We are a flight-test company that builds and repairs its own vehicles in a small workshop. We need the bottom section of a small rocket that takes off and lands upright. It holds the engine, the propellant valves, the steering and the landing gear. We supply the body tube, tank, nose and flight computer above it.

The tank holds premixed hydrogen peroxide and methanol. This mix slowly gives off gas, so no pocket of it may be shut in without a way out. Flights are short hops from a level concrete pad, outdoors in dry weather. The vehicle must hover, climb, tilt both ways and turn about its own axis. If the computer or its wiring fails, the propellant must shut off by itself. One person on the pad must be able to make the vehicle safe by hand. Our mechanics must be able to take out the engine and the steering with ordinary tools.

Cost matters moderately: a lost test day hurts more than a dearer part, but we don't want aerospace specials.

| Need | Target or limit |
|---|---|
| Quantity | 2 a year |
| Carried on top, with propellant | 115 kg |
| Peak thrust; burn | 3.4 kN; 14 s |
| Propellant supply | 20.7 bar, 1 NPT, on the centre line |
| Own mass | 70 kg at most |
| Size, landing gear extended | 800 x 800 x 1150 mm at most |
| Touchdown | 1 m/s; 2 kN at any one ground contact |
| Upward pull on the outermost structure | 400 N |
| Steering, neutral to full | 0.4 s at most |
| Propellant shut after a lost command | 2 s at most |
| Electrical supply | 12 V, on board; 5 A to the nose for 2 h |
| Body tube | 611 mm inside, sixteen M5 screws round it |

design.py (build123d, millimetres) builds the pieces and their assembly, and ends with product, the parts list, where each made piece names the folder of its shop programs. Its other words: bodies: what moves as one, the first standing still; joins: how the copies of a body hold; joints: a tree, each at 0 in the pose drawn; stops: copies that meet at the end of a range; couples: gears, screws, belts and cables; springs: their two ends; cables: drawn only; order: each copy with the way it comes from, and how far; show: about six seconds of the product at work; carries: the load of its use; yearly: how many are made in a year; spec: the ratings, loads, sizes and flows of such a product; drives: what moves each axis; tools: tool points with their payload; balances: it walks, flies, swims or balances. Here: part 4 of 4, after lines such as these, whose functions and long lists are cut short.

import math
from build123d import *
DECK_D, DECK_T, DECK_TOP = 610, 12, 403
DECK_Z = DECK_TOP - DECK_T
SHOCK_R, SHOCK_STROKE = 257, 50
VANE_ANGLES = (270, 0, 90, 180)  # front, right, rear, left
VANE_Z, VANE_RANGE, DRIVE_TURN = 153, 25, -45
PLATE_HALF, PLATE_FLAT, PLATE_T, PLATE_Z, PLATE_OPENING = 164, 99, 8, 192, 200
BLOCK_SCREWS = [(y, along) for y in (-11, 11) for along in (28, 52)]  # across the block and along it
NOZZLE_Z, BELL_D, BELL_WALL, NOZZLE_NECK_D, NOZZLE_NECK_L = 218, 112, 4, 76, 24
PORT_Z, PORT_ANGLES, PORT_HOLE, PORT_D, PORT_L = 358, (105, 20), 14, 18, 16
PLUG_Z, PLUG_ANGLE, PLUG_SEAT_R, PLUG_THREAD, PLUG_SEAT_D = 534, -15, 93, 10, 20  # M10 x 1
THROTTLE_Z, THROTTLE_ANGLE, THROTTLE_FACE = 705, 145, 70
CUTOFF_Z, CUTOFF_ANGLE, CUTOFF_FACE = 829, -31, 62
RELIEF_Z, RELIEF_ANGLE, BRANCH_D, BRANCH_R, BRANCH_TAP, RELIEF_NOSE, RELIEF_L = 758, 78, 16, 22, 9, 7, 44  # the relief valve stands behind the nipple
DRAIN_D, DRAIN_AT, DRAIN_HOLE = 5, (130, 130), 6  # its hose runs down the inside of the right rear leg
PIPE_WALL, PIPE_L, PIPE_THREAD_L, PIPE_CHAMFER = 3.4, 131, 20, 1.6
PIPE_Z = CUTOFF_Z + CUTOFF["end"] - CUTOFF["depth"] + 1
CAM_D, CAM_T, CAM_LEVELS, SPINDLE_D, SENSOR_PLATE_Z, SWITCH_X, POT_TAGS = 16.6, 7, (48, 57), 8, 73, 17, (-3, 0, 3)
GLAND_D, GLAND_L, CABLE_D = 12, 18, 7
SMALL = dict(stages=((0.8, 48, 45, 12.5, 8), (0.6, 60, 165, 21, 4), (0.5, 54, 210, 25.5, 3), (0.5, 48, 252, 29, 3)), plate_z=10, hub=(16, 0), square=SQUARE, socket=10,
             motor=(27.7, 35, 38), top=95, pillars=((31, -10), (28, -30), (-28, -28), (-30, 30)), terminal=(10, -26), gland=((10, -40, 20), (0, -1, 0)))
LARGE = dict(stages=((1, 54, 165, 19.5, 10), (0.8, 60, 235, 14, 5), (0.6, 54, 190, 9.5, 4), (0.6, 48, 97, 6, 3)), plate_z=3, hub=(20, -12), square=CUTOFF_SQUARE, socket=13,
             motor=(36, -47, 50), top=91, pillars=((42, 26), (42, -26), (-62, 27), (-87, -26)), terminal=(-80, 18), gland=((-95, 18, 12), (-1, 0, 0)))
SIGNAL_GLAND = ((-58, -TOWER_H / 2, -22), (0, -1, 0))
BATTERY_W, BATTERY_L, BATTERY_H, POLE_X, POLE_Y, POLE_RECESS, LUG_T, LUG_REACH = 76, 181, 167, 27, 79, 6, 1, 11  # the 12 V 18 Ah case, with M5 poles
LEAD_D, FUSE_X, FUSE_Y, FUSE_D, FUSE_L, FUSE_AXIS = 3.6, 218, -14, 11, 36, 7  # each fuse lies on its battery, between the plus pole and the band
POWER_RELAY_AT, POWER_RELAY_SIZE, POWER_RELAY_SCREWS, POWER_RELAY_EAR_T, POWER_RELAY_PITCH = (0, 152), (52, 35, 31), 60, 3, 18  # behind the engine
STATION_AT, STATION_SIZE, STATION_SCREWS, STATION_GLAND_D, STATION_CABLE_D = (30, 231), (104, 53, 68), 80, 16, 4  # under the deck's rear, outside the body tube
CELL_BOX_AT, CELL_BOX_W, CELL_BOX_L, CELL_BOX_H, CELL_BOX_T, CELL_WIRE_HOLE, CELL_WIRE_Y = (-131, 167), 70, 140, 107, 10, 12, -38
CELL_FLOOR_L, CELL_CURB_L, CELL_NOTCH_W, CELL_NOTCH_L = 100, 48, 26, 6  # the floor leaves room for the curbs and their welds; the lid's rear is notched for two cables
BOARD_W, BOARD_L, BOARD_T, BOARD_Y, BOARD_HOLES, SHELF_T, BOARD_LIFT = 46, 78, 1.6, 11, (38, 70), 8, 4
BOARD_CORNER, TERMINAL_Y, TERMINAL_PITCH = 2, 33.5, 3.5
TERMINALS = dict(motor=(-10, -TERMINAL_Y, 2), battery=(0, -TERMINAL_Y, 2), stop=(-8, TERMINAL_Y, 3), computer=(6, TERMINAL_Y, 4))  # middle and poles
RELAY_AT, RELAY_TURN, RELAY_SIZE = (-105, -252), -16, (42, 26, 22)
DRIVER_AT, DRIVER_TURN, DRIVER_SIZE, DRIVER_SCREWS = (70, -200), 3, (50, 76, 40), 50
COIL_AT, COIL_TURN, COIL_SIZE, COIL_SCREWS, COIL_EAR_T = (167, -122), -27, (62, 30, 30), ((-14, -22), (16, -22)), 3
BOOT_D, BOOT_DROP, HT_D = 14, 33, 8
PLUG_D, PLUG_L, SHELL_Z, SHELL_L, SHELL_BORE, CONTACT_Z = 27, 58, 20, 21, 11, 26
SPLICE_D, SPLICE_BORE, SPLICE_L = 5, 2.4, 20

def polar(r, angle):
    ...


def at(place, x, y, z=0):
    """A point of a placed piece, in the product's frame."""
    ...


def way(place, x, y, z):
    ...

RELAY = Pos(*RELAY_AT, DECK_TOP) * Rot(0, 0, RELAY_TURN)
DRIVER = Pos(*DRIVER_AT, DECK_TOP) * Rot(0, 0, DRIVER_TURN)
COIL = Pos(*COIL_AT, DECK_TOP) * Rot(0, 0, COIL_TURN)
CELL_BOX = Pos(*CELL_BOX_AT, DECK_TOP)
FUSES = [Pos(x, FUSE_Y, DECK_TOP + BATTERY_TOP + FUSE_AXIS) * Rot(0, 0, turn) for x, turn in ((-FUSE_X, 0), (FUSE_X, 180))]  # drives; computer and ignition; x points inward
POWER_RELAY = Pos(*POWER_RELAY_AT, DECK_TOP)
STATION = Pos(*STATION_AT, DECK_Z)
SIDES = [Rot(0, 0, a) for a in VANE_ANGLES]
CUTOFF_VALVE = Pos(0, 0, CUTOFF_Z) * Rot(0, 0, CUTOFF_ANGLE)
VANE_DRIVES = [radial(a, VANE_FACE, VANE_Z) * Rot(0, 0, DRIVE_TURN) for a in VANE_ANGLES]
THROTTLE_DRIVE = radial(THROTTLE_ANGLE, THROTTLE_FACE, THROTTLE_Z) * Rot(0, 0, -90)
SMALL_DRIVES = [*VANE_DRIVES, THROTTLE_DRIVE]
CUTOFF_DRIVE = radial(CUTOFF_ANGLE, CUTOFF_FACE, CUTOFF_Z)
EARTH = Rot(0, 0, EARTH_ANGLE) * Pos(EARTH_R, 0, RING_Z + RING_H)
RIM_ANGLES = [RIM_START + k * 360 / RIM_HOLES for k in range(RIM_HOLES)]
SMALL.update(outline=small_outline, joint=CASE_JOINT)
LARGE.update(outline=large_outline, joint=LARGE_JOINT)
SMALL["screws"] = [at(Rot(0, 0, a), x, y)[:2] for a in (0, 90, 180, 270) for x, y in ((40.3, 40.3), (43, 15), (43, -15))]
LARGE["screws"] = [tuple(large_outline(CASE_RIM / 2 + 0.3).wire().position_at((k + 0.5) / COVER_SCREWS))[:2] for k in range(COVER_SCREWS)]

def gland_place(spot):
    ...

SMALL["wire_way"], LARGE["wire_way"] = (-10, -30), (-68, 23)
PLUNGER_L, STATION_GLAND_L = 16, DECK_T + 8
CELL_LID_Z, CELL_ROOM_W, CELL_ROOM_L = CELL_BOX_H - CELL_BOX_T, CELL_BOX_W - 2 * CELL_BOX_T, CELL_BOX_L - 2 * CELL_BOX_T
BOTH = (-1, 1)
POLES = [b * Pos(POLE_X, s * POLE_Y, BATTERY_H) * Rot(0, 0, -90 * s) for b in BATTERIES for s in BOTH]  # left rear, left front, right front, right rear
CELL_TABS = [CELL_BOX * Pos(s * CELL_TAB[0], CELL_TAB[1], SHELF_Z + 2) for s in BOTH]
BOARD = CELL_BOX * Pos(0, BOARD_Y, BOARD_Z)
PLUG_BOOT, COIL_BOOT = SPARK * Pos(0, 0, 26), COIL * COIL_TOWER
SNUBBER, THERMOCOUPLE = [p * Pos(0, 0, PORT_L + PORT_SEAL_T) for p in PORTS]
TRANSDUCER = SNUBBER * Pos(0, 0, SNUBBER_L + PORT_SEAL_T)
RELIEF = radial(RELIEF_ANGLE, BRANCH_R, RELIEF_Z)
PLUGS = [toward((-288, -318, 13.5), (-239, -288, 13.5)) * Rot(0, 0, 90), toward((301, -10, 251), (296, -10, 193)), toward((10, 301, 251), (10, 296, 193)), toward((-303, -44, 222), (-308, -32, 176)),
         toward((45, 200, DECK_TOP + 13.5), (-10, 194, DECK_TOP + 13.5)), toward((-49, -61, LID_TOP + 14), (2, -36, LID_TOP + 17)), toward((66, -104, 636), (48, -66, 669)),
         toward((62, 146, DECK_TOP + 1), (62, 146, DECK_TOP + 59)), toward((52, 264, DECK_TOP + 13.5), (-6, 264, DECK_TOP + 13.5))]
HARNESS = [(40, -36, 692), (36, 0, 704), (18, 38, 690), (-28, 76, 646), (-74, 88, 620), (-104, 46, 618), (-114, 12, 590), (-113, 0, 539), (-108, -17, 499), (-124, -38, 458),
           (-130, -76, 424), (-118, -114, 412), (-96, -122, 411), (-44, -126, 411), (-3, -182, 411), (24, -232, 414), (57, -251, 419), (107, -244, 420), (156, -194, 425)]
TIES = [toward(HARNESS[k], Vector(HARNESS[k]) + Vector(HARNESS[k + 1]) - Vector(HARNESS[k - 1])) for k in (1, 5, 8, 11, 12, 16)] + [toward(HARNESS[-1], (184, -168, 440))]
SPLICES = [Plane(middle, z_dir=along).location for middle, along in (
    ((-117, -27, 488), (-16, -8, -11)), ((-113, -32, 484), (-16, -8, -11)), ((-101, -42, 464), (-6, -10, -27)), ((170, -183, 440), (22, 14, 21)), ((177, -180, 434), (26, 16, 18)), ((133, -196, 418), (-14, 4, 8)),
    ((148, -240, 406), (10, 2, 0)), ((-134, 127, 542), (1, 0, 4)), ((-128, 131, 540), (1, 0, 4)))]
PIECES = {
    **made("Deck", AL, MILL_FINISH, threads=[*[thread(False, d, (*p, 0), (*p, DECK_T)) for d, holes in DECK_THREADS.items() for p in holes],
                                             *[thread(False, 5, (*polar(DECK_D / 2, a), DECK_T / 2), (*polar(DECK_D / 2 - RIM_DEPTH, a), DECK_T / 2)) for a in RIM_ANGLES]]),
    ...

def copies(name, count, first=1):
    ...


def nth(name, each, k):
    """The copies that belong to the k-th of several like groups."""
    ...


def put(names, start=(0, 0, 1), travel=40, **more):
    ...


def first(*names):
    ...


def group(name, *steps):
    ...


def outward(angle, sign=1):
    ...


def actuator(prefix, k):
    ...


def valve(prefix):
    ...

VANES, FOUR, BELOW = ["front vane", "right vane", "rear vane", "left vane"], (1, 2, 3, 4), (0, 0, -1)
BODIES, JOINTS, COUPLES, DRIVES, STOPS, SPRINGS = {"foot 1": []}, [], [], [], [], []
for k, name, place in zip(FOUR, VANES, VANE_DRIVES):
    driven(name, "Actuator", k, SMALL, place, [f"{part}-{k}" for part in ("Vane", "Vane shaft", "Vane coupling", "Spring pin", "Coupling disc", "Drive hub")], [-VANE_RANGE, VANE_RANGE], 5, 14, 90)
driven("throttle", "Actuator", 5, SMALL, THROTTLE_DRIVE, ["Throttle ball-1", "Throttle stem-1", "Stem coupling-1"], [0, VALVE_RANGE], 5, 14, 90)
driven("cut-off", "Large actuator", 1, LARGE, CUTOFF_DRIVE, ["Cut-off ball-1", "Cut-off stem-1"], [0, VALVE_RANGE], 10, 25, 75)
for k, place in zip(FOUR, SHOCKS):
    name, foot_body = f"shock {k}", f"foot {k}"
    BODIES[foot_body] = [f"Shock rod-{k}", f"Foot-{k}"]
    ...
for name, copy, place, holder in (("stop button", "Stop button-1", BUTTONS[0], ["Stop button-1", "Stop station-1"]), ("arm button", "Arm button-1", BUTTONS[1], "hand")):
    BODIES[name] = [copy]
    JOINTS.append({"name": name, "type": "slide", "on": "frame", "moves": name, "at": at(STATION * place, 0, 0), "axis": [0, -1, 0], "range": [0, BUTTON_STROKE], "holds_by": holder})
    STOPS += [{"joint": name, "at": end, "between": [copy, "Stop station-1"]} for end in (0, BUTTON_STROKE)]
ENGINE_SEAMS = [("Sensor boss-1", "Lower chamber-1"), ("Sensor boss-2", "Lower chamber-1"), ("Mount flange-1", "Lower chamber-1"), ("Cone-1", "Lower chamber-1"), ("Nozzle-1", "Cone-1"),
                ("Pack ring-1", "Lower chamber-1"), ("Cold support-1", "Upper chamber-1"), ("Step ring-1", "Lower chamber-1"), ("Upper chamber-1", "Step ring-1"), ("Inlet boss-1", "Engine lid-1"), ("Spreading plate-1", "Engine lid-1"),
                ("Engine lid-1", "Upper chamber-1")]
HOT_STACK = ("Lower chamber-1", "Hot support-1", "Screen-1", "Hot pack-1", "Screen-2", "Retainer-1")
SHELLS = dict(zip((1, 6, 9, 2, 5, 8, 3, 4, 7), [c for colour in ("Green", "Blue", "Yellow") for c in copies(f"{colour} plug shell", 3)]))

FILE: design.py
for k in range(2, len(PLUGS) + 1):
    name = f"plug {k}"
    BODIES[name] = [f"Plug-{k}", SHELLS[k], f"Plug key-{k}"]
    JOINTS.append({"name": name, "type": "ball", "on": "frame", "moves": name, "at": at(PLUGS[k - 1], 0, 0, PLUG_L), "axis": way(PLUGS[k - 1], 0, 0, 1), "slack": True})
JOINS = [
    *[[*seam, "weld"] for seam in ENGINE_SEAMS],  # all welds are TIG; the engine's have gas backing
    *[[c, "Deck-1", "weld"] for part in ("Leg", "Post", "Curb end", "Curb side") for c in copies(part, 4)], *[[c, "Deck-1", "weld"] for c in copies("Small box curb", 2)],
    *[[f"Leg end plate-{k}", f"Leg-{k}", "weld"] for k in FOUR],
    *[[c, other, "weld"] for k in FOUR for c in nth("Guard arm", 2, k) for other in ("Vane plate-1", f"Guard tube-{k}")],
    *[[f"Vane-{k}", f"Vane shaft-{k}", "weld"] for k in FOUR],
    *[[c, f"Bearing block-{k}", "press"] for k in FOUR for c in nth("Graphite bush", 2, k)],
    *[[f"Spring pin-{k}", f"{part}-{k}", "press"] for k in FOUR for part in ("Vane coupling", "Vane shaft")],
    *[[c, "Heat wrap-1", "tie"] for c in copies("Wire band", 3)],
    ["Heat wrap-1", "Lower chamber-1", "clamp"],  # the three twisted wires squeeze the felt on the chamber
    ["Flameholder-1", "Step ring-1", "rests"],  # shut in under the upper chamber's end, with room to grow
    *[[upper, lower, "rests"] for lower, upper in zip(HOT_STACK, HOT_STACK[1:])],  # shut in between ledge and pack ring, with room to grow; the rings are rammed down before that is welded
    ["Thread tape-1", "Inlet pipe-1", "tie"],  # it is wound on; the tape within this and the other taper threads isn't drawn
    ["Inlet cap-1", "Inlet pipe-1", "press"],  # a dust cap, pulled off by hand before the tank is joined
    *[[f"{part} packing-1", f"{part} body-1", "press"] for part in ("Throttle", "Cut-off")], ["Boot-1", "Spark plug insulator-1", "press"], ["Boot-2", "Ignition coil-1", "press"],
    *[[c, f"Box floor-{k}", "glue"] for k in (1, 2) for part in ("Box end", "Box side") for c in nth(part, 2, k)],
    *[[end, side, "glue"] for k in (1, 2) for end in nth("Box end", 2, k) for side in nth("Box side", 2, k)],
    *[[f"Band-{k}", c, "clamp"] for k in (1, 2) for c in ("Deck-1", *nth("Box side", 2, k))],
    *[[f"Battery-{k}", f"Box floor-{k}", "rests"] for k in (1, 2)],  # each stands free in its pocket, and the band pulls it down
    ["Drive fuse-1", "Battery-1", "glue"], ["Computer fuse-1", "Battery-2", "glue"],
    *[[c, "Cut-off battery-1", "press"] for c in copies("Push-on", 2)],
    *[[side, c, "glue"] for side in copies("Small box side", 2) for c in ("Small box floor-1", *copies("Small box end", 2))],
    ["Cut-off battery-1", "Small box floor-1", "glue"], ["Board shelf-1", "Cut-off battery-1", "glue"],  # self-adhesive hook-and-loop tape, so that the battery comes out
]


def vane_steps(k, angle):
    out, inward, drive = outward(angle), outward(angle, -1), VANE_DRIVES[k - 1]
    inner, outer = nth("Graphite bush", 2, k)
    return [group(f"vane {k}", first(f"Vane shaft-{k}"), put(f"Vane-{k}", inward, 30)),
            group(f"drive {k}", first(*actuator("Actuator", k)), put(f"Vane bracket-{k}", inward, 10), put(nth("Actuator washer", 4, k), inward, 10), put(nth("Actuator screw", 4, k), inward, 15)),
            group(f"module {k}", first(f"Bearing block-{k}"), put(inner, inward, 20), put(outer, out, 20), put(f"@vane {k}", inward, 70), put(f"Vane coupling-{k}", out, 30),
                  put(f"Spring pin-{k}", way(drive, 1, 0, 0), 25), put(f"Coupling disc-{k}", out, 10), put(f"Drive hub-{k}", out, 10), put(f"@drive {k}", out, 50)),
            put(f"@module {k}", BELOW, 130), put(nth("Block screw", len(BLOCK_SCREWS), k), travel=25),
            put(nth("Bracket bolt", 2, k), BELOW, 25), put(nth("Bracket washer", 2, k), travel=15), put(nth("Bracket nut", 2, k), travel=15)]


def box_steps(k):
    ends, sides = nth("Box end", 2, k), nth("Box side", 2, k)
    return [group(f"box {k}", first(f"Box floor-{k}"), put(sides, travel=190), put(ends, travel=190)),
            put(f"@box {k}"), put(f"Battery-{k}", travel=190), {"put": [f"Band-{k}"], "in_place": "threaded"},
            *[put(nth(part, 2, k), travel=15) for part in ("Battery lug", "Pole washer", "Pole bolt")]]


ORDER = [
    first("Deck-1"), put(copies("Post", 4), BELOW), put(copies("Leg", 4), BELOW), put(copies("Leg end plate", 4), BELOW), put(copies("Curb side", 4)), put(copies("Curb end", 4)),
    put(copies("Small box curb", 2)), put("Rim screw-1", outward(RIM_ANGLES[-2]), 15),
    group("lid", first("Engine lid-1"), put("Inlet boss-1"), put("Spreading plate-1", BELOW)),
    group("engine", first("Lower chamber-1"), *[put(f"Sensor boss-{k}", outward(a), 10) for k, a in zip((1, 2), PORT_ANGLES)], put("Mount flange-1", travel=160), put("Cone-1", BELOW), put("Nozzle-1", BELOW),
          put("Hot support-1", travel=140), put("Screen-1", travel=130), put("Hot pack-1", travel=130), put("Screen-2", travel=70), put("Retainer-1", travel=70), put("Pack ring-1", travel=70), put("Step ring-1"),
          put("Flameholder-1"), put("Upper chamber-1"), put("Cold support-1", travel=70), put("Cold pack-1", travel=70), put("Cold screen-1"), put("@lid"), put(copies("Engine spacer", 4), travel=300)),
    put("@engine", BELOW, 500), *[put(copies(part, 4), BELOW) for part in ("Disc spring", "Mount sleeve", "Engine washer", "Engine screw")], put("Actuator rest-1"), put(copies("Rest bolt", 2), travel=20),
    *[step for k, (fitting, angle, travel) in enumerate((("Snubber-1", PORT_ANGLES[0], 15), ("Pressure transducer-1", PORT_ANGLES[0], 15), ("Thermocouple-1", PORT_ANGLES[1], 105)), 1)
      for step in (group(f"port {k}", first(fitting), put(f"Port seal-{k}", outward(angle, -1), travel)), put(f"@port {k}", outward(angle), travel))],
    put(["Stop station-1", "Stop button-1", "Arm button-1"], BELOW), put(copies("Station screw", 2), travel=25), put("Power relay-1"), put(copies("Power relay screw", 2), travel=35),
    {"put": ["Heat wrap-1"], "in_place": "wound"}, {"put": copies("Wire band", 3), "in_place": "tied"},
    put(["Spark plug-1", "Spark plug insulator-1"], outward(PLUG_ANGLE), 20), put("Boot-1", outward(PLUG_ANGLE), 28), put("Earth lug-1", travel=10), put("Earth screw-1", travel=10),
    put(["Spark driver-1", "Spark driver potting-1"]), put(copies("Driver screw", 2), BELOW, 25),
    group("coil", first("Ignition coil-1"), put("Boot-2", outward(COIL_TURN, -1), 28)), put("@coil"), put(copies("Coil screw", 2), travel=20),
    put(copies("Relay stud", 2), travel=15), put("Ignition relay-1"), put("Relay strap-1", travel=50), put(copies("Relay nut", 2), travel=45),
    put(copies("Shield stud", 3), BELOW, 15), put(copies("Shield spacer", 3), BELOW, 50), put("Heat shield-1", BELOW, 15), put(copies("Shield nut", 3), BELOW, 15),
    group("vane set", first("Vane plate-1"), put(copies("Guard arm", 8), BELOW), *[put(f"Guard tube-{k}", outward(a)) for k, a in zip(FOUR, VANE_ANGLES)],
          *[step for k, a in zip(FOUR, VANE_ANGLES) for step in vane_steps(k, a)], put(copies("Post pad", 4))),
    put("@vane set", BELOW, 100), put(copies("Post washer", 4), BELOW), put(copies("Post screw", 4), BELOW),
    put(valve("Throttle"), travel=20), put("Reducing nipple-1", travel=20), put(valve("Cut-off"), travel=25), put("Relief valve-1", outward(RELIEF_ANGLE), 12),
    put("Rest shim-1"), put("Rest pad-1"), put(copies("Rest screw", 2), travel=30), put("Stem coupling-1", outward(THROTTLE_ANGLE), 12),
    group("throttle drive", first(*actuator("Actuator", 5)), put("Throttle bracket-1", outward(THROTTLE_ANGLE, -1), 10), put(copies("Channel bolt", 4), outward(THROTTLE_ANGLE, -1), 11)),
    put("@throttle drive", outward(THROTTLE_ANGLE), 60), *[{"put": [f"Pad bolt-{k}"], "path": [[*polar(9, THROTTLE_ANGLE), 0], [*polar(60, THROTTLE_ANGLE + turn), 0]]} for k, turn in ((1, 90), (2, -90))],
    put("Cut-off bracket-1", outward(CUTOFF_ANGLE), 30), put(copies("Pad screw", 4), outward(CUTOFF_ANGLE), 15), put(actuator("Large actuator", 1), outward(CUTOFF_ANGLE), 80),
    *[put(f"Hanger shim-{k}", way(CUTOFF_VALVE, 0, s, 0), 25) for k, s in zip((1, 2), BOTH)], put(copies("Hanger stud", 2), travel=20), put(copies("Hanger washer", 2), travel=20), put(copies("Hanger nut", 2), travel=20),
    group("inlet", first("Inlet pipe-1"), {"put": ["Thread tape-1"], "in_place": "wound"}), put("@inlet", travel=25), put("Inlet cap-1"),
    *box_steps(1), *box_steps(2), put(["Drive fuse-1", "Computer fuse-1"]),
    group("watchdog", first("Board shelf-1"), put(copies("Board spacer", 4)), put("Watchdog board-1"), put(copies("Board screw", 4), travel=15)),
    group("small box", first("Small box floor-1"), put(copies("Small box side", 2), travel=100), put(copies("Small box end", 2), travel=100), put("Cut-off battery-1", travel=100), put("@watchdog"),
          put(copies("Push-on", 2)), put("Small box lid-1")),
    put("@small box", travel=120), put(copies("Box stud", 2), travel=15), put("Box strap-1"), put(copies("Box nut", 2), travel=30),
    *[step for k in FOUR for step in (
        group(f"shock {k}", first(*[f"Shock {part}-{k}" for part in ("body", "gland", "metering tube", "accumulator", "rod")]), put(f"Lock ring-{k}"), put(f"Return spring-{k}", BELOW, 45), put(f"Foot-{k}", BELOW, 20)),
        put(f"@shock {k}", BELOW))],
    *[put([f"Plug-{k}", shell, f"Plug key-{k}"], (0, -1, 0) if k == 6 else (0, 0, 1), 90) for k, shell in SHELLS.items()], {"put": copies("Cable tie", len(TIES)), "in_place": "tied"},
    *[put(f"Butt splice-{k}", way(place, 0, 0, 1), SPLICE_L) for k, place in enumerate(SPLICES, 1)],
]
MOVING = {c for carried in BODIES.values() for c in carried}


def fitted(steps):
    return [c for step in steps for c in (fitted(step["steps"]) if "group" in step else step["put"]) if not c.startswith("@")]


BODIES["frame"] = [c for c in fitted(ORDER) if c not in MOVING]


def headings(points):
    p = [Vector(q) for q in points]
    legs = [(b - a).normalized() for a, b in zip(p, p[1:])]
    return [(a + b).normalized() for a, b in zip(legs[:1] + legs, legs + legs[-1:])]


def cable(d, colour, *points):
    """A point is (x, y, z), or (place, x, y, z, heading) in that place's frame; a body's name may follow."""
    spots = [at(*p[:4]) if len(p) > 3 else p for p in points]
    ways = [way(p[0], *p[4]) if len(p) > 3 else tuple(h) for p, h in zip(points, headings(spots))]
    bodies = [p[5] if len(p) > 5 else "frame" for p in points]
    return {"d": d, "finish": f"{colour} rubber", "through": [[body, list(p), list(w)] for body, p, w in zip(bodies, spots, ways)]}


def strand(k, start, stop):
    """The way of the k-th wire of the bundle."""
    side, points = Vector(0, 0, 1), []
    for p, heading in zip(HARNESS, headings(HARNESS)):
        side = (side - heading * side.dot(heading)).normalized()
        u, v = polar(2.3 * (k < 6), 60 * k)
        points.append(tuple(Vector(p) + side * u + heading.cross(side) * v))
    return points[start:stop]


def into(plug, x=0, y=0):
    return [(PLUGS[plug], x, y, z, BELOW, f"plug {plug + 1}" if plug else "frame") for z in (PLUG_L + 2, CONTACT_Z)]


def out_of(plug, x=0, y=0):
    return [(PLUGS[plug], x, y, z, (0, 0, 1), f"plug {plug + 1}") for z in (CONTACT_Z, PLUG_L + 2)]


def from_gland(place, spot, inside):
    return (place * gland_place(spot), 0, 0, -inside, (0, 0, 1)), (place * gland_place(spot), 0, 0, GLAND_L + 1, (0, 0, 1))


def from_tab(tab):
    return (tab, 0, 0, 12, (0, 0, 1)), (tab, 0, 0, 18.5, (0, 0, 1))


def from_pole(k):
    return [(POLES[k], LUG_REACH, 0, z, (0, 0, 1)) for z in (12, 20.5)]


def at_fuse(k, end):
    """The lead that goes into the holder's outer end (-1), or comes out of its inner one (1)."""
    return [(FUSES[k], end * (FUSE_L / 2 + x), 0, 0, (1, 0, 0)) for x in (-6, 1)[::end]]


def at_relay(column, row, heading, x=0):
    """A lead that goes down into a terminal of the power relay (-1), or comes up out of it (1)."""
    return [(POWER_RELAY, column * POWER_RELAY_PITCH + x, row * POWER_RELAY_PITCH / 2, POWER_RELAY_SIZE[2] + z, (0, 0, heading)) for z in (-6, 3)[::heading]]


def from_station(side):
    return [(STATION, side * (STATION_CABLE_D / 2 + 1), 0, z, (0, 0, 1)) for z in (-5, STATION_GLAND_L + 1)]


def at_terminal(name, pole, heading):
    """A wire that goes into a terminal of the watchdog board (-1), or comes out of it (1); the poles count along x."""
    x, y, poles = TERMINALS[name]
    return BOARD, x + (pole - (poles - 1) / 2) * TERMINAL_PITCH, y, BOARD_T + 4, (0, heading * y / TERMINAL_Y, 0)


def in_notch(name, heading, x=0):
    """Where a cable's jacket ends in the notch of the small box's lid, above its terminal."""
    return CELL_BOX, TERMINALS[name][0] + x, (CELL_ROOM_L - CELL_NOTCH_L) / 2, CELL_LID_Z - 4, (0, 0, heading)


def over_wall(name):
    """From the notch up over the small box's rear wall."""
    return [(CELL_BOX, TERMINALS[name][0], (CELL_ROOM_L - CELL_NOTCH_L) / 2 + y, CELL_BOX_H + z, heading) for y, z, heading in ((0, -2, (0, 0, 1)), (13, 11, (0, 1, 0)))]


def spliced(k):
    return [(SPLICES[k], 0, 0, s * SPLICE_L / 2, (0, 0, 1)) for s in BOTH]


def inner_wire(place, colour, *points):
    return cable(1.2, colour, *[at(place, *p) for p in points])


def bundle_wire(k, colour, stop, *rest):
    return cable(2, colour, *out_of(6, *polar(2.3 * (k < 6), 60 * k)), *strand(k, 0, stop), *rest)


RED, YELLOW, ORANGE, WHITE, DARK, GREY, BLUE = "#c8281c", "#e6c820", "#e0701c", "#f0ece0", "black", "#8a8a86", "#2850b0"
# In each actuator: red from the terminal to the lower limit switch, yellow on to the upper one, blue on to the motor, black back to the terminal; three white wires to the potentiometer.
SWITCH_LINK = (YELLOW, (24.6, 0, 51.5), (28, 2.5, 53), (29, 6, 57.5), (24.6, 8, 60.5))
SMALL_WIRES = ((RED, (16, -26, 24), (17, -27, 38), (28, -19, 44), (32, -2, 46), (30, 8, 49), (24.6, 8, 51.5)), SWITCH_LINK, (BLUE, (24.6, 0, 60.5), (29, 3, 63.5), (28, 13, 68), (10, 20, 78), (-15, 16, 84), (-22.8, 9, 76)),
               (DARK, (4, -26, 24), (3, -27, 40), (-10, -26, 70), (-19, -17, 84), (-22.8, -9, 76)), *[(WHITE, (10 + x, -26, 24), (10 + x, -27, 45), (4 + x, -24, 72), (x, -13.5, 78.5)) for x in POT_TAGS])
LARGE_WIRES = ((RED, (-80, 12, 17), (-80, 13, 36), (-50, 22, 48), (15, 22, 51), (28, 16, 51.5), (24.6, 8, 51.5)), SWITCH_LINK,
               (BLUE, (24.6, 0, 60.5), (30, 3, 63), (29, 17, 62), (15, 24, 60), (-50, 24, 56), (-75, 23, 38), (-71, 24, 16), (-71, 24, 0), (-71, 23, -42), (-70, 19, -52), (-70, 12.4, -49)),
               (DARK, (-80, 24, 17), (-76, 24, 25), (-71.5, 22, 14), (-71, 22, 0), (-68, 22, -42), (-62, 8, -53), (-70, -13.6, -49)),
               *[(WHITE, (-58 + x / 2, -24, -22), (-53, -17, x / 2 - 13), (-50, 0, x / 2 - 8), (-53, 17, x / 2 - 8), (-66 + x / 2, 23, 0), (-66 + x / 2, 23, 14), (-77 + x / 2, 18, 34), (-60, 10 + x / 2, 66), (-22, -x, 78), (-13.5, -x, 78.5))
                 for x in POT_TAGS])
GUARD_LOOP = ((207, -60, 84), (240, -66, 88), (274, -50, 120), (293, -17, 158))
MOTOR_CORES, COIL_CORES = (-96, 134, 552), (4, 184, 458)  # where two jackets end
SHEATH = ((-130, -39, 470), (-138, -57, 444), (-137, -84, 421), (-131, -112, 408), (-130, -138, 406))  # the grey cable to the ignition relay

# Rails. Drives: the left battery, 12 V 18 Ah, 8 A running and 20 A with five motors stalled, on 4 mm2 PTFE leads through a 20 A fuse on the battery and one pole of the power relay to the power plug, two pins a pole.
# Computer and ignition: the right battery, 12 V, 5 A, through a 10 A fuse on the battery and the relay's other pole to the same plug.
# Cut-off: its own 12 V 1.3 Ah battery, 2.5 A running; a 3 A resetting fuse on the watchdog board ends a stall of 6 A. The battery is charged and watched through the sensor plug.
# The five reversing motor drivers and all inputs ride in the nose, which is left out: its loom mates the nine plugs, each with its own key.
# Vanes and throttle: one 7 mm cable each (motor 4 A through the two limit switches, and the potentiometer) from the actuator's terminal block to its own plug.
# Cut-off: its motor cable runs straight to the watchdog's reversing relay, through no plug; only the potentiometer's cable goes to its plug.
# Stop: one contact of the stop button drops the power relay, which cuts both large batteries. The other drops the watchdog, whose relay at rest drives the cut-off shut.
# A lost heartbeat, loom or plug, or a weak battery, drops the watchdog too. It stays off until the arm button is pressed; the valve opens only then, and on the computer's own open line.
# Ignition: the orange pair works the relay, which feeds the spark driver (3 A); the driver pulses the coil, and the spark returns through the earth lug.
# Sensor plug, nine contacts: pressure transducer 3, thermocouple 2 (type K contacts), and heartbeat, open, charge and ground of the watchdog.
CABLES = [
    cable(CABLE_D, DARK, *from_gland(VANE_DRIVES[0], SMALL["gland"], 10), (-78, -192, 88), (-100, -196, 60), (-123, -207, 26), (-157, -236, 10), (-197, -261, 9), *into(0)),
    *[cable(CABLE_D, DARK, *from_gland(VANE_DRIVES[k], SMALL["gland"], 10), *[at(SIDES[k], *p) for p in GUARD_LOOP], *into(k)) for k in (1, 2)],
    cable(CABLE_D, DARK, *from_gland(VANE_DRIVES[3], SMALL["gland"], 10), (-207, 60, 82), (-242, 64, 80), (-282, 32, 98), (-306, -8, 120), *into(3)),
    cable(CABLE_D, DARK, *from_gland(THROTTLE_DRIVE, SMALL["gland"], 10), (-27, 127, 672), (-48, 114, 620), (-70, 89, 578), (-82, 77, 535), (-84, 80, 485), (-70, 118, 434), (-56, 168, 416), *into(4)),
    cable(6, DARK, *from_gland(CUTOFF_DRIVE, LARGE["gland"], 11), (-10, -152, 828), (-20, -132, 792), (-19, -95, 758), (0, -60, 718), (24, -46, 686), (38, -24, 662), (33, 10, 651),
          (17, 46, 650), (6, 90, 648), (-4, 124, 624), (-20, 142, 584), (-56, 146, 558), MOTOR_CORES),
    *[cable(1.8, colour, at_terminal("motor", pole, 1), *[(CELL_BOX, 4 * pole - 2, CELL_WIRE_Y + 3 * pole - 1.5, z, (0, 0, 1)) for z in (CELL_LID_Z, CELL_BOX_H + 4)], *spliced(7 + pole),
            (-120 + 3 * pole, 129 + 3 * pole, 561 - 3 * pole), at(Pos(*MOTOR_CORES), 0, 2 * pole - 1)) for pole, colour in enumerate((RED, DARK))],
    cable(5, DARK, *from_gland(CUTOFF_DRIVE, SIGNAL_GLAND, 5), (8, -64, 745), (15, -46, 706), (26, -34, 678), (27, -26, 656), *into(5)),
    *[inner_wire(place, *wire) for place in SMALL_DRIVES for wire in SMALL_WIRES], *[inner_wire(CUTOFF_DRIVE, *wire) for wire in LARGE_WIRES],
    cable(LEAD_D, WHITE, *from_pole(1), (-243, -50, 626), (-240, -31, 638), (-250, -18, 622), (-251, -14, 602), *at_fuse(0, -1)),
    cable(LEAD_D, WHITE, *at_fuse(0, 1), (-188, -8, 598), (-182, 22, 616), (-156, 55, 626), (-98, 102, 600), (-48, 132, 532), (-20, 143, 470), *at_relay(-1, -1, -1)),
    cable(LEAD_D, WHITE, *at_relay(0, -1, 1), (8, 143, 474), (32, 143, 490), (55, 144, 480), *into(7, -1.8, -1.8)),
    cable(LEAD_D, WHITE, *from_pole(0), (-240, 56, 618), (-228, 34, 606), (-206, 16, 597), (-184, 29, 614), (-156, 60, 622), (-96, 94, 594), (-38, 120, 548), (20, 128, 514), (58, 140, 492), *into(7, 1.8, -1.8)),
    cable(LEAD_D, WHITE, *from_pole(2), (251, -50, 623), (250, -33, 626), (253, -19, 614), (249, -14, 598), *at_fuse(1, -1)),
    cable(LEAD_D, WHITE, *at_fuse(1, 1), (188, -8, 597), (173, 13, 604), (143, 45, 597), (116, 90, 580), (70, 150, 540), (10, 166, 506), (-17, 162, 468), *at_relay(-1, 1, -1, -1)),
    cable(LEAD_D, WHITE, *at_relay(0, 1, 1), (8, 159, 474), (32, 154, 490), (55, 149, 480), *into(7, -1.8, 1.8)),
    cable(LEAD_D, WHITE, *from_pole(3), (257, 60, 630), (248, 42, 610), (221, 16, 597), (175, 20, 602), (141, 46, 592), (112, 84, 572), (84, 128, 530), (66, 147, 494), *into(7, 1.8, 1.8)),
    cable(STATION_CABLE_D, DARK, *from_station(1), (31, 224, 442), (20, 204, 458), COIL_CORES),  # the power relay's coil: from the computer's fuse through the stop button, and back to the minus pins
    *[cable(1.4, RED, at(Pos(*COIL_CORES), column, 0), (10 * column + 2, 172, 452), *at_relay(column, 1, -1, 2 * (column < 0))) for column in BOTH],
    cable(1.4, DARK, *at_relay(1, -1, 1), (24, 146, 466), (44, 146, 478), (59, 146, 472), *into(7)),
    cable(STATION_CABLE_D, DARK, *from_station(-1), (18, 233, 442), (-20, 238, 448), (-80, 252, 452), (-128, 256, 484), (-139, 251, 508), *[(*p[:4], tuple(-v for v in p[4])) for p in over_wall("stop")[::-1]], in_notch("stop", -1)),
    cable(STATION_CABLE_D, GREY, in_notch("computer", 1), *over_wall("computer"), (-122, 252, 506), (-100, 262, 466), (-56, 265, 426), *into(8, -2.3, 0)),
    *[cable(1.2, colour, in_notch(name, -1, 0.8 * pole - 1), at_terminal(name, pole, -1)) for name, colours in (("stop", (YELLOW, ORANGE, RED)), ("computer", (RED, BLUE, DARK, WHITE))) for pole, colour in enumerate(colours)],
    cable(DRAIN_D, WHITE, *[(RELIEF, 0, 0, z, (0, 0, 1)) for z in (RELIEF_L - 10, RELIEF_L + 2)], (21, 98, 742), (26, 120, 690), (32, 130, 620), (66, 112, 556), (112, 116, 480),
          *[(Pos(*DRAIN_AT, 0), 0, 0, z, BELOW) for z in (DECK_TOP + 8, DECK_Z - 8)], (134, 134, 300), (134, 134, PLATE_Z + 20), (134, 134, VANE_Z)),  # the relief valve's PTFE hose
    cable(HT_D, RED, (PLUG_BOOT, 0, -13, 21, (0, -1, 0)), (PLUG_BOOT, 0, -BOOT_DROP, 21, (0, -1, 0)), (COIL_BOOT, 0, -BOOT_DROP, 21, (0, 1, 0)), (COIL_BOOT, 0, -13, 21, (0, 1, 0))),
    bundle_wire(0, YELLOW, None, (172, -170, 431), (166, -158, 438), (135, -168, 434), (DRIVER, DRIVER_SIZE[0] / 2, 32, 30, (-1, 0, 0))),
    cable(2, RED, *out_of(6, *polar(2.3, 60)), *strand(1, 0, 9), *spliced(2), (-113, -66, 432), (-117, -100, 416), *strand(1, 12, None), *spliced(3), (206, -150, 480), (240, -148, 474), (246, -154, 452), (220, -154, 440),
          (168, -196, 426), (107, -243, 416), (57, -251, 415), (3, -244, 409), (-42, -252, 408), (RELAY, RELAY_SIZE[0] / 2, 7, 7, (-1, 0, 0))),
    bundle_wire(2, DARK, None, *spliced(4), (220, -142, 458), (240, -142, 442), (212, -164, 426), (150, -184, 414), (DRIVER, DRIVER_SIZE[0] / 2, 24, 22, (-1, 0, 0))),
    bundle_wire(3, WHITE, None, (188, -181, 429), (216, -156, 446), (226, -156, 432), (200, -178, 420), (160, -198, 410), *spliced(5), (DRIVER, DRIVER_SIZE[0] / 2, 8, 30, (-1, 0, 0))),
    *[bundle_wire(k, ORANGE, 9, *spliced(k - 4), at(Pos(*SHEATH[0]), 2 * k - 9, 0)) for k in (4, 5)], cable(5, GREY, *SHEATH),
    *[cable(2, ORANGE, at(Pos(*SHEATH[-1]), 9 - 2 * k, 0), (-118 - 4 * k, -150 - k, 406), (-96, -146 - 2 * k, 406), (-44, -128 - 3 * k, 407), (-36 + k, -150 - 2 * k, 406), (-80, -176 - 2 * k, 406), (-112 + 2 * k, -210, 407),
            (RELAY, 4 * k - 18, RELAY_SIZE[1] / 2, 8, (0, -1, 0))) for k in (4, 5)],
    bundle_wire(6, "#5a3018", 7, (-124, 20, 572), (EARTH, 24, 0, 2.8, (-1, 0, 0)), (EARTH, 12, 0, 2.8, (-1, 0, 0))),
    cable(2.4, DARK, (RELAY, RELAY_SIZE[0] / 2, -7, 7, (1, 0, 0)), (-42, -260, 408), (3, -245, 410), (57, -250, 423), (107, -243, 424), *spliced(6), (172, -218, 406), (150, -200, 407), (122, -186, 416), (DRIVER, DRIVER_SIZE[0] / 2, 16, 22, (-1, 0, 0))),
    *[cable(2.4, colour, (DRIVER, DRIVER_SIZE[0] / 2, 28, z, (1, 0, 0)), (135, -182 - k, 412), (174, -198 - k, 407), (216 + k, -170 - k, 407), (216 + k, -148, 409), (COIL, COIL_SIZE[0] / 2, y, 10, (-1, 0, 0))) for colour, z, y, k in ((ORANGE, 26, -5, 0), (RED, 18, 5, 4))],
    cable(4, GREY, (TRANSDUCER, 0, 0, 52, (0, 0, 1)), (-73, 232, 345), (-84, 194, 318), (-90, 150, 322), (-130, 60, 345), (-152, 14, 380), (-150, 14, 420), (-120, 56, 432), (-84, 96, 410), (-72, 170, 406), (-58, 244, 410), *into(8, 1.2, 2)),
    cable(3, YELLOW, (THERMOCOUPLE, 0, 0, 52, (0, 0, 1)), (179, 57, 360), (178, 28, 368), (154, 10, 388), (146, 18, 414), (128, 70, 412), (94, 190, 406), (84, 262, 406),
          (44, 286, 406), (-10, 285, 407), (-30, 272, 413), *into(8, 1.6, -2)),
    *[cable(2, colour, *from_tab(CELL_TABS[pole]), (BOARD, 20 * pole - 10, -42, 16, (0, 1, -0.3)), at_terminal("battery", pole, -1)) for pole, colour in enumerate((RED, DARK))],
]


def vanes(front, right, rear, left):
    return dict(zip(VANES, (front, right, rear, left)))


def shocks(out):
    return {f"shock {k}": out for k in FOUR}

product = {
    "name": "VTOL rocket base: engine, valves, jet vanes and landing legs",
    "yearly": 2,
    "balances": True,
    "pieces": PIECES,
    "bodies": BODIES,
    "joins": JOINS,
    "joints": JOINTS,
    "couples": COUPLES,
    "drives": DRIVES,
    "stops": STOPS,
    "springs": SPRINGS,
    "cables": CABLES,
    "order": ORDER,
    "tools": [{"on": "Deck-1", "at": [0, 0, DECK_TOP], "payload_kg": 115}],
    "carries": [{"on": ["Deck-1"], "newtons": 1130}],  # tank, skin, nose and propellant
    "show": [
        {"move": {"cut-off": 90, "throttle": 15}, "seconds": 1.2},
        {"move": {"throttle": 90, **shocks(SHOCK_STROKE)}, "seconds": 0.9},
        {"move": vanes(VANE_RANGE, 0, -VANE_RANGE, 0), "seconds": 0.6},
        {"move": {"throttle": 45, **vanes(0, VANE_RANGE, 0, -VANE_RANGE)}, "seconds": 0.7},
        {"move": vanes(*[-VANE_RANGE] * 4), "seconds": 0.8},
        {"move": {"throttle": 60, **vanes(0, 0, 0, 0)}, "seconds": 0.6},
        {"move": {"cut-off": 0, **shocks(0)}, "seconds": 1.2},
        {"move": {"throttle": 0}, "seconds": 0.7},
    ],
    "spec": {
        "grams": 52000,
        "size": [713, 713, 993],
        "volts": 12,
        "hot": {"Hot pack-1": 980},  # for a burn of 14 s
        "mates": [["Inlet pipe-1", "1 NPT"]],
        "loads": [{"on": "Nozzle-1", "newtons": 3400, "way": [0, 0, 1]}, {"on": "Foot-1", "newtons": 2000, "way": [0, 0, 1]}, {"in": "Inlet pipe-1", "bar": 20.7}, {"in": "Lower chamber-1", "bar": 14},
                  {"in": "Upper chamber-1", "bar": 15}, {"on": "Vane-1", "newtons": 500, "way": [1, 0, 0], "at": [0, -27, VANE_Z]}, *[{"on": c, "newtons": 400, "way": [0, 0, 1]} for c in copies("Guard tube", 2)]],
        "flows": [{"of": "hydrogen peroxide and methanol", "bar": 20.7, "in": [0, 0, PIPE_Z + PIPE_L - 10], "out": [0, 0, NOZZLE_Z + 10], "open": {"cut-off": 90, "throttle": 90}, "shut": {"cut-off": 0, "throttle": 0}}],
    },
}
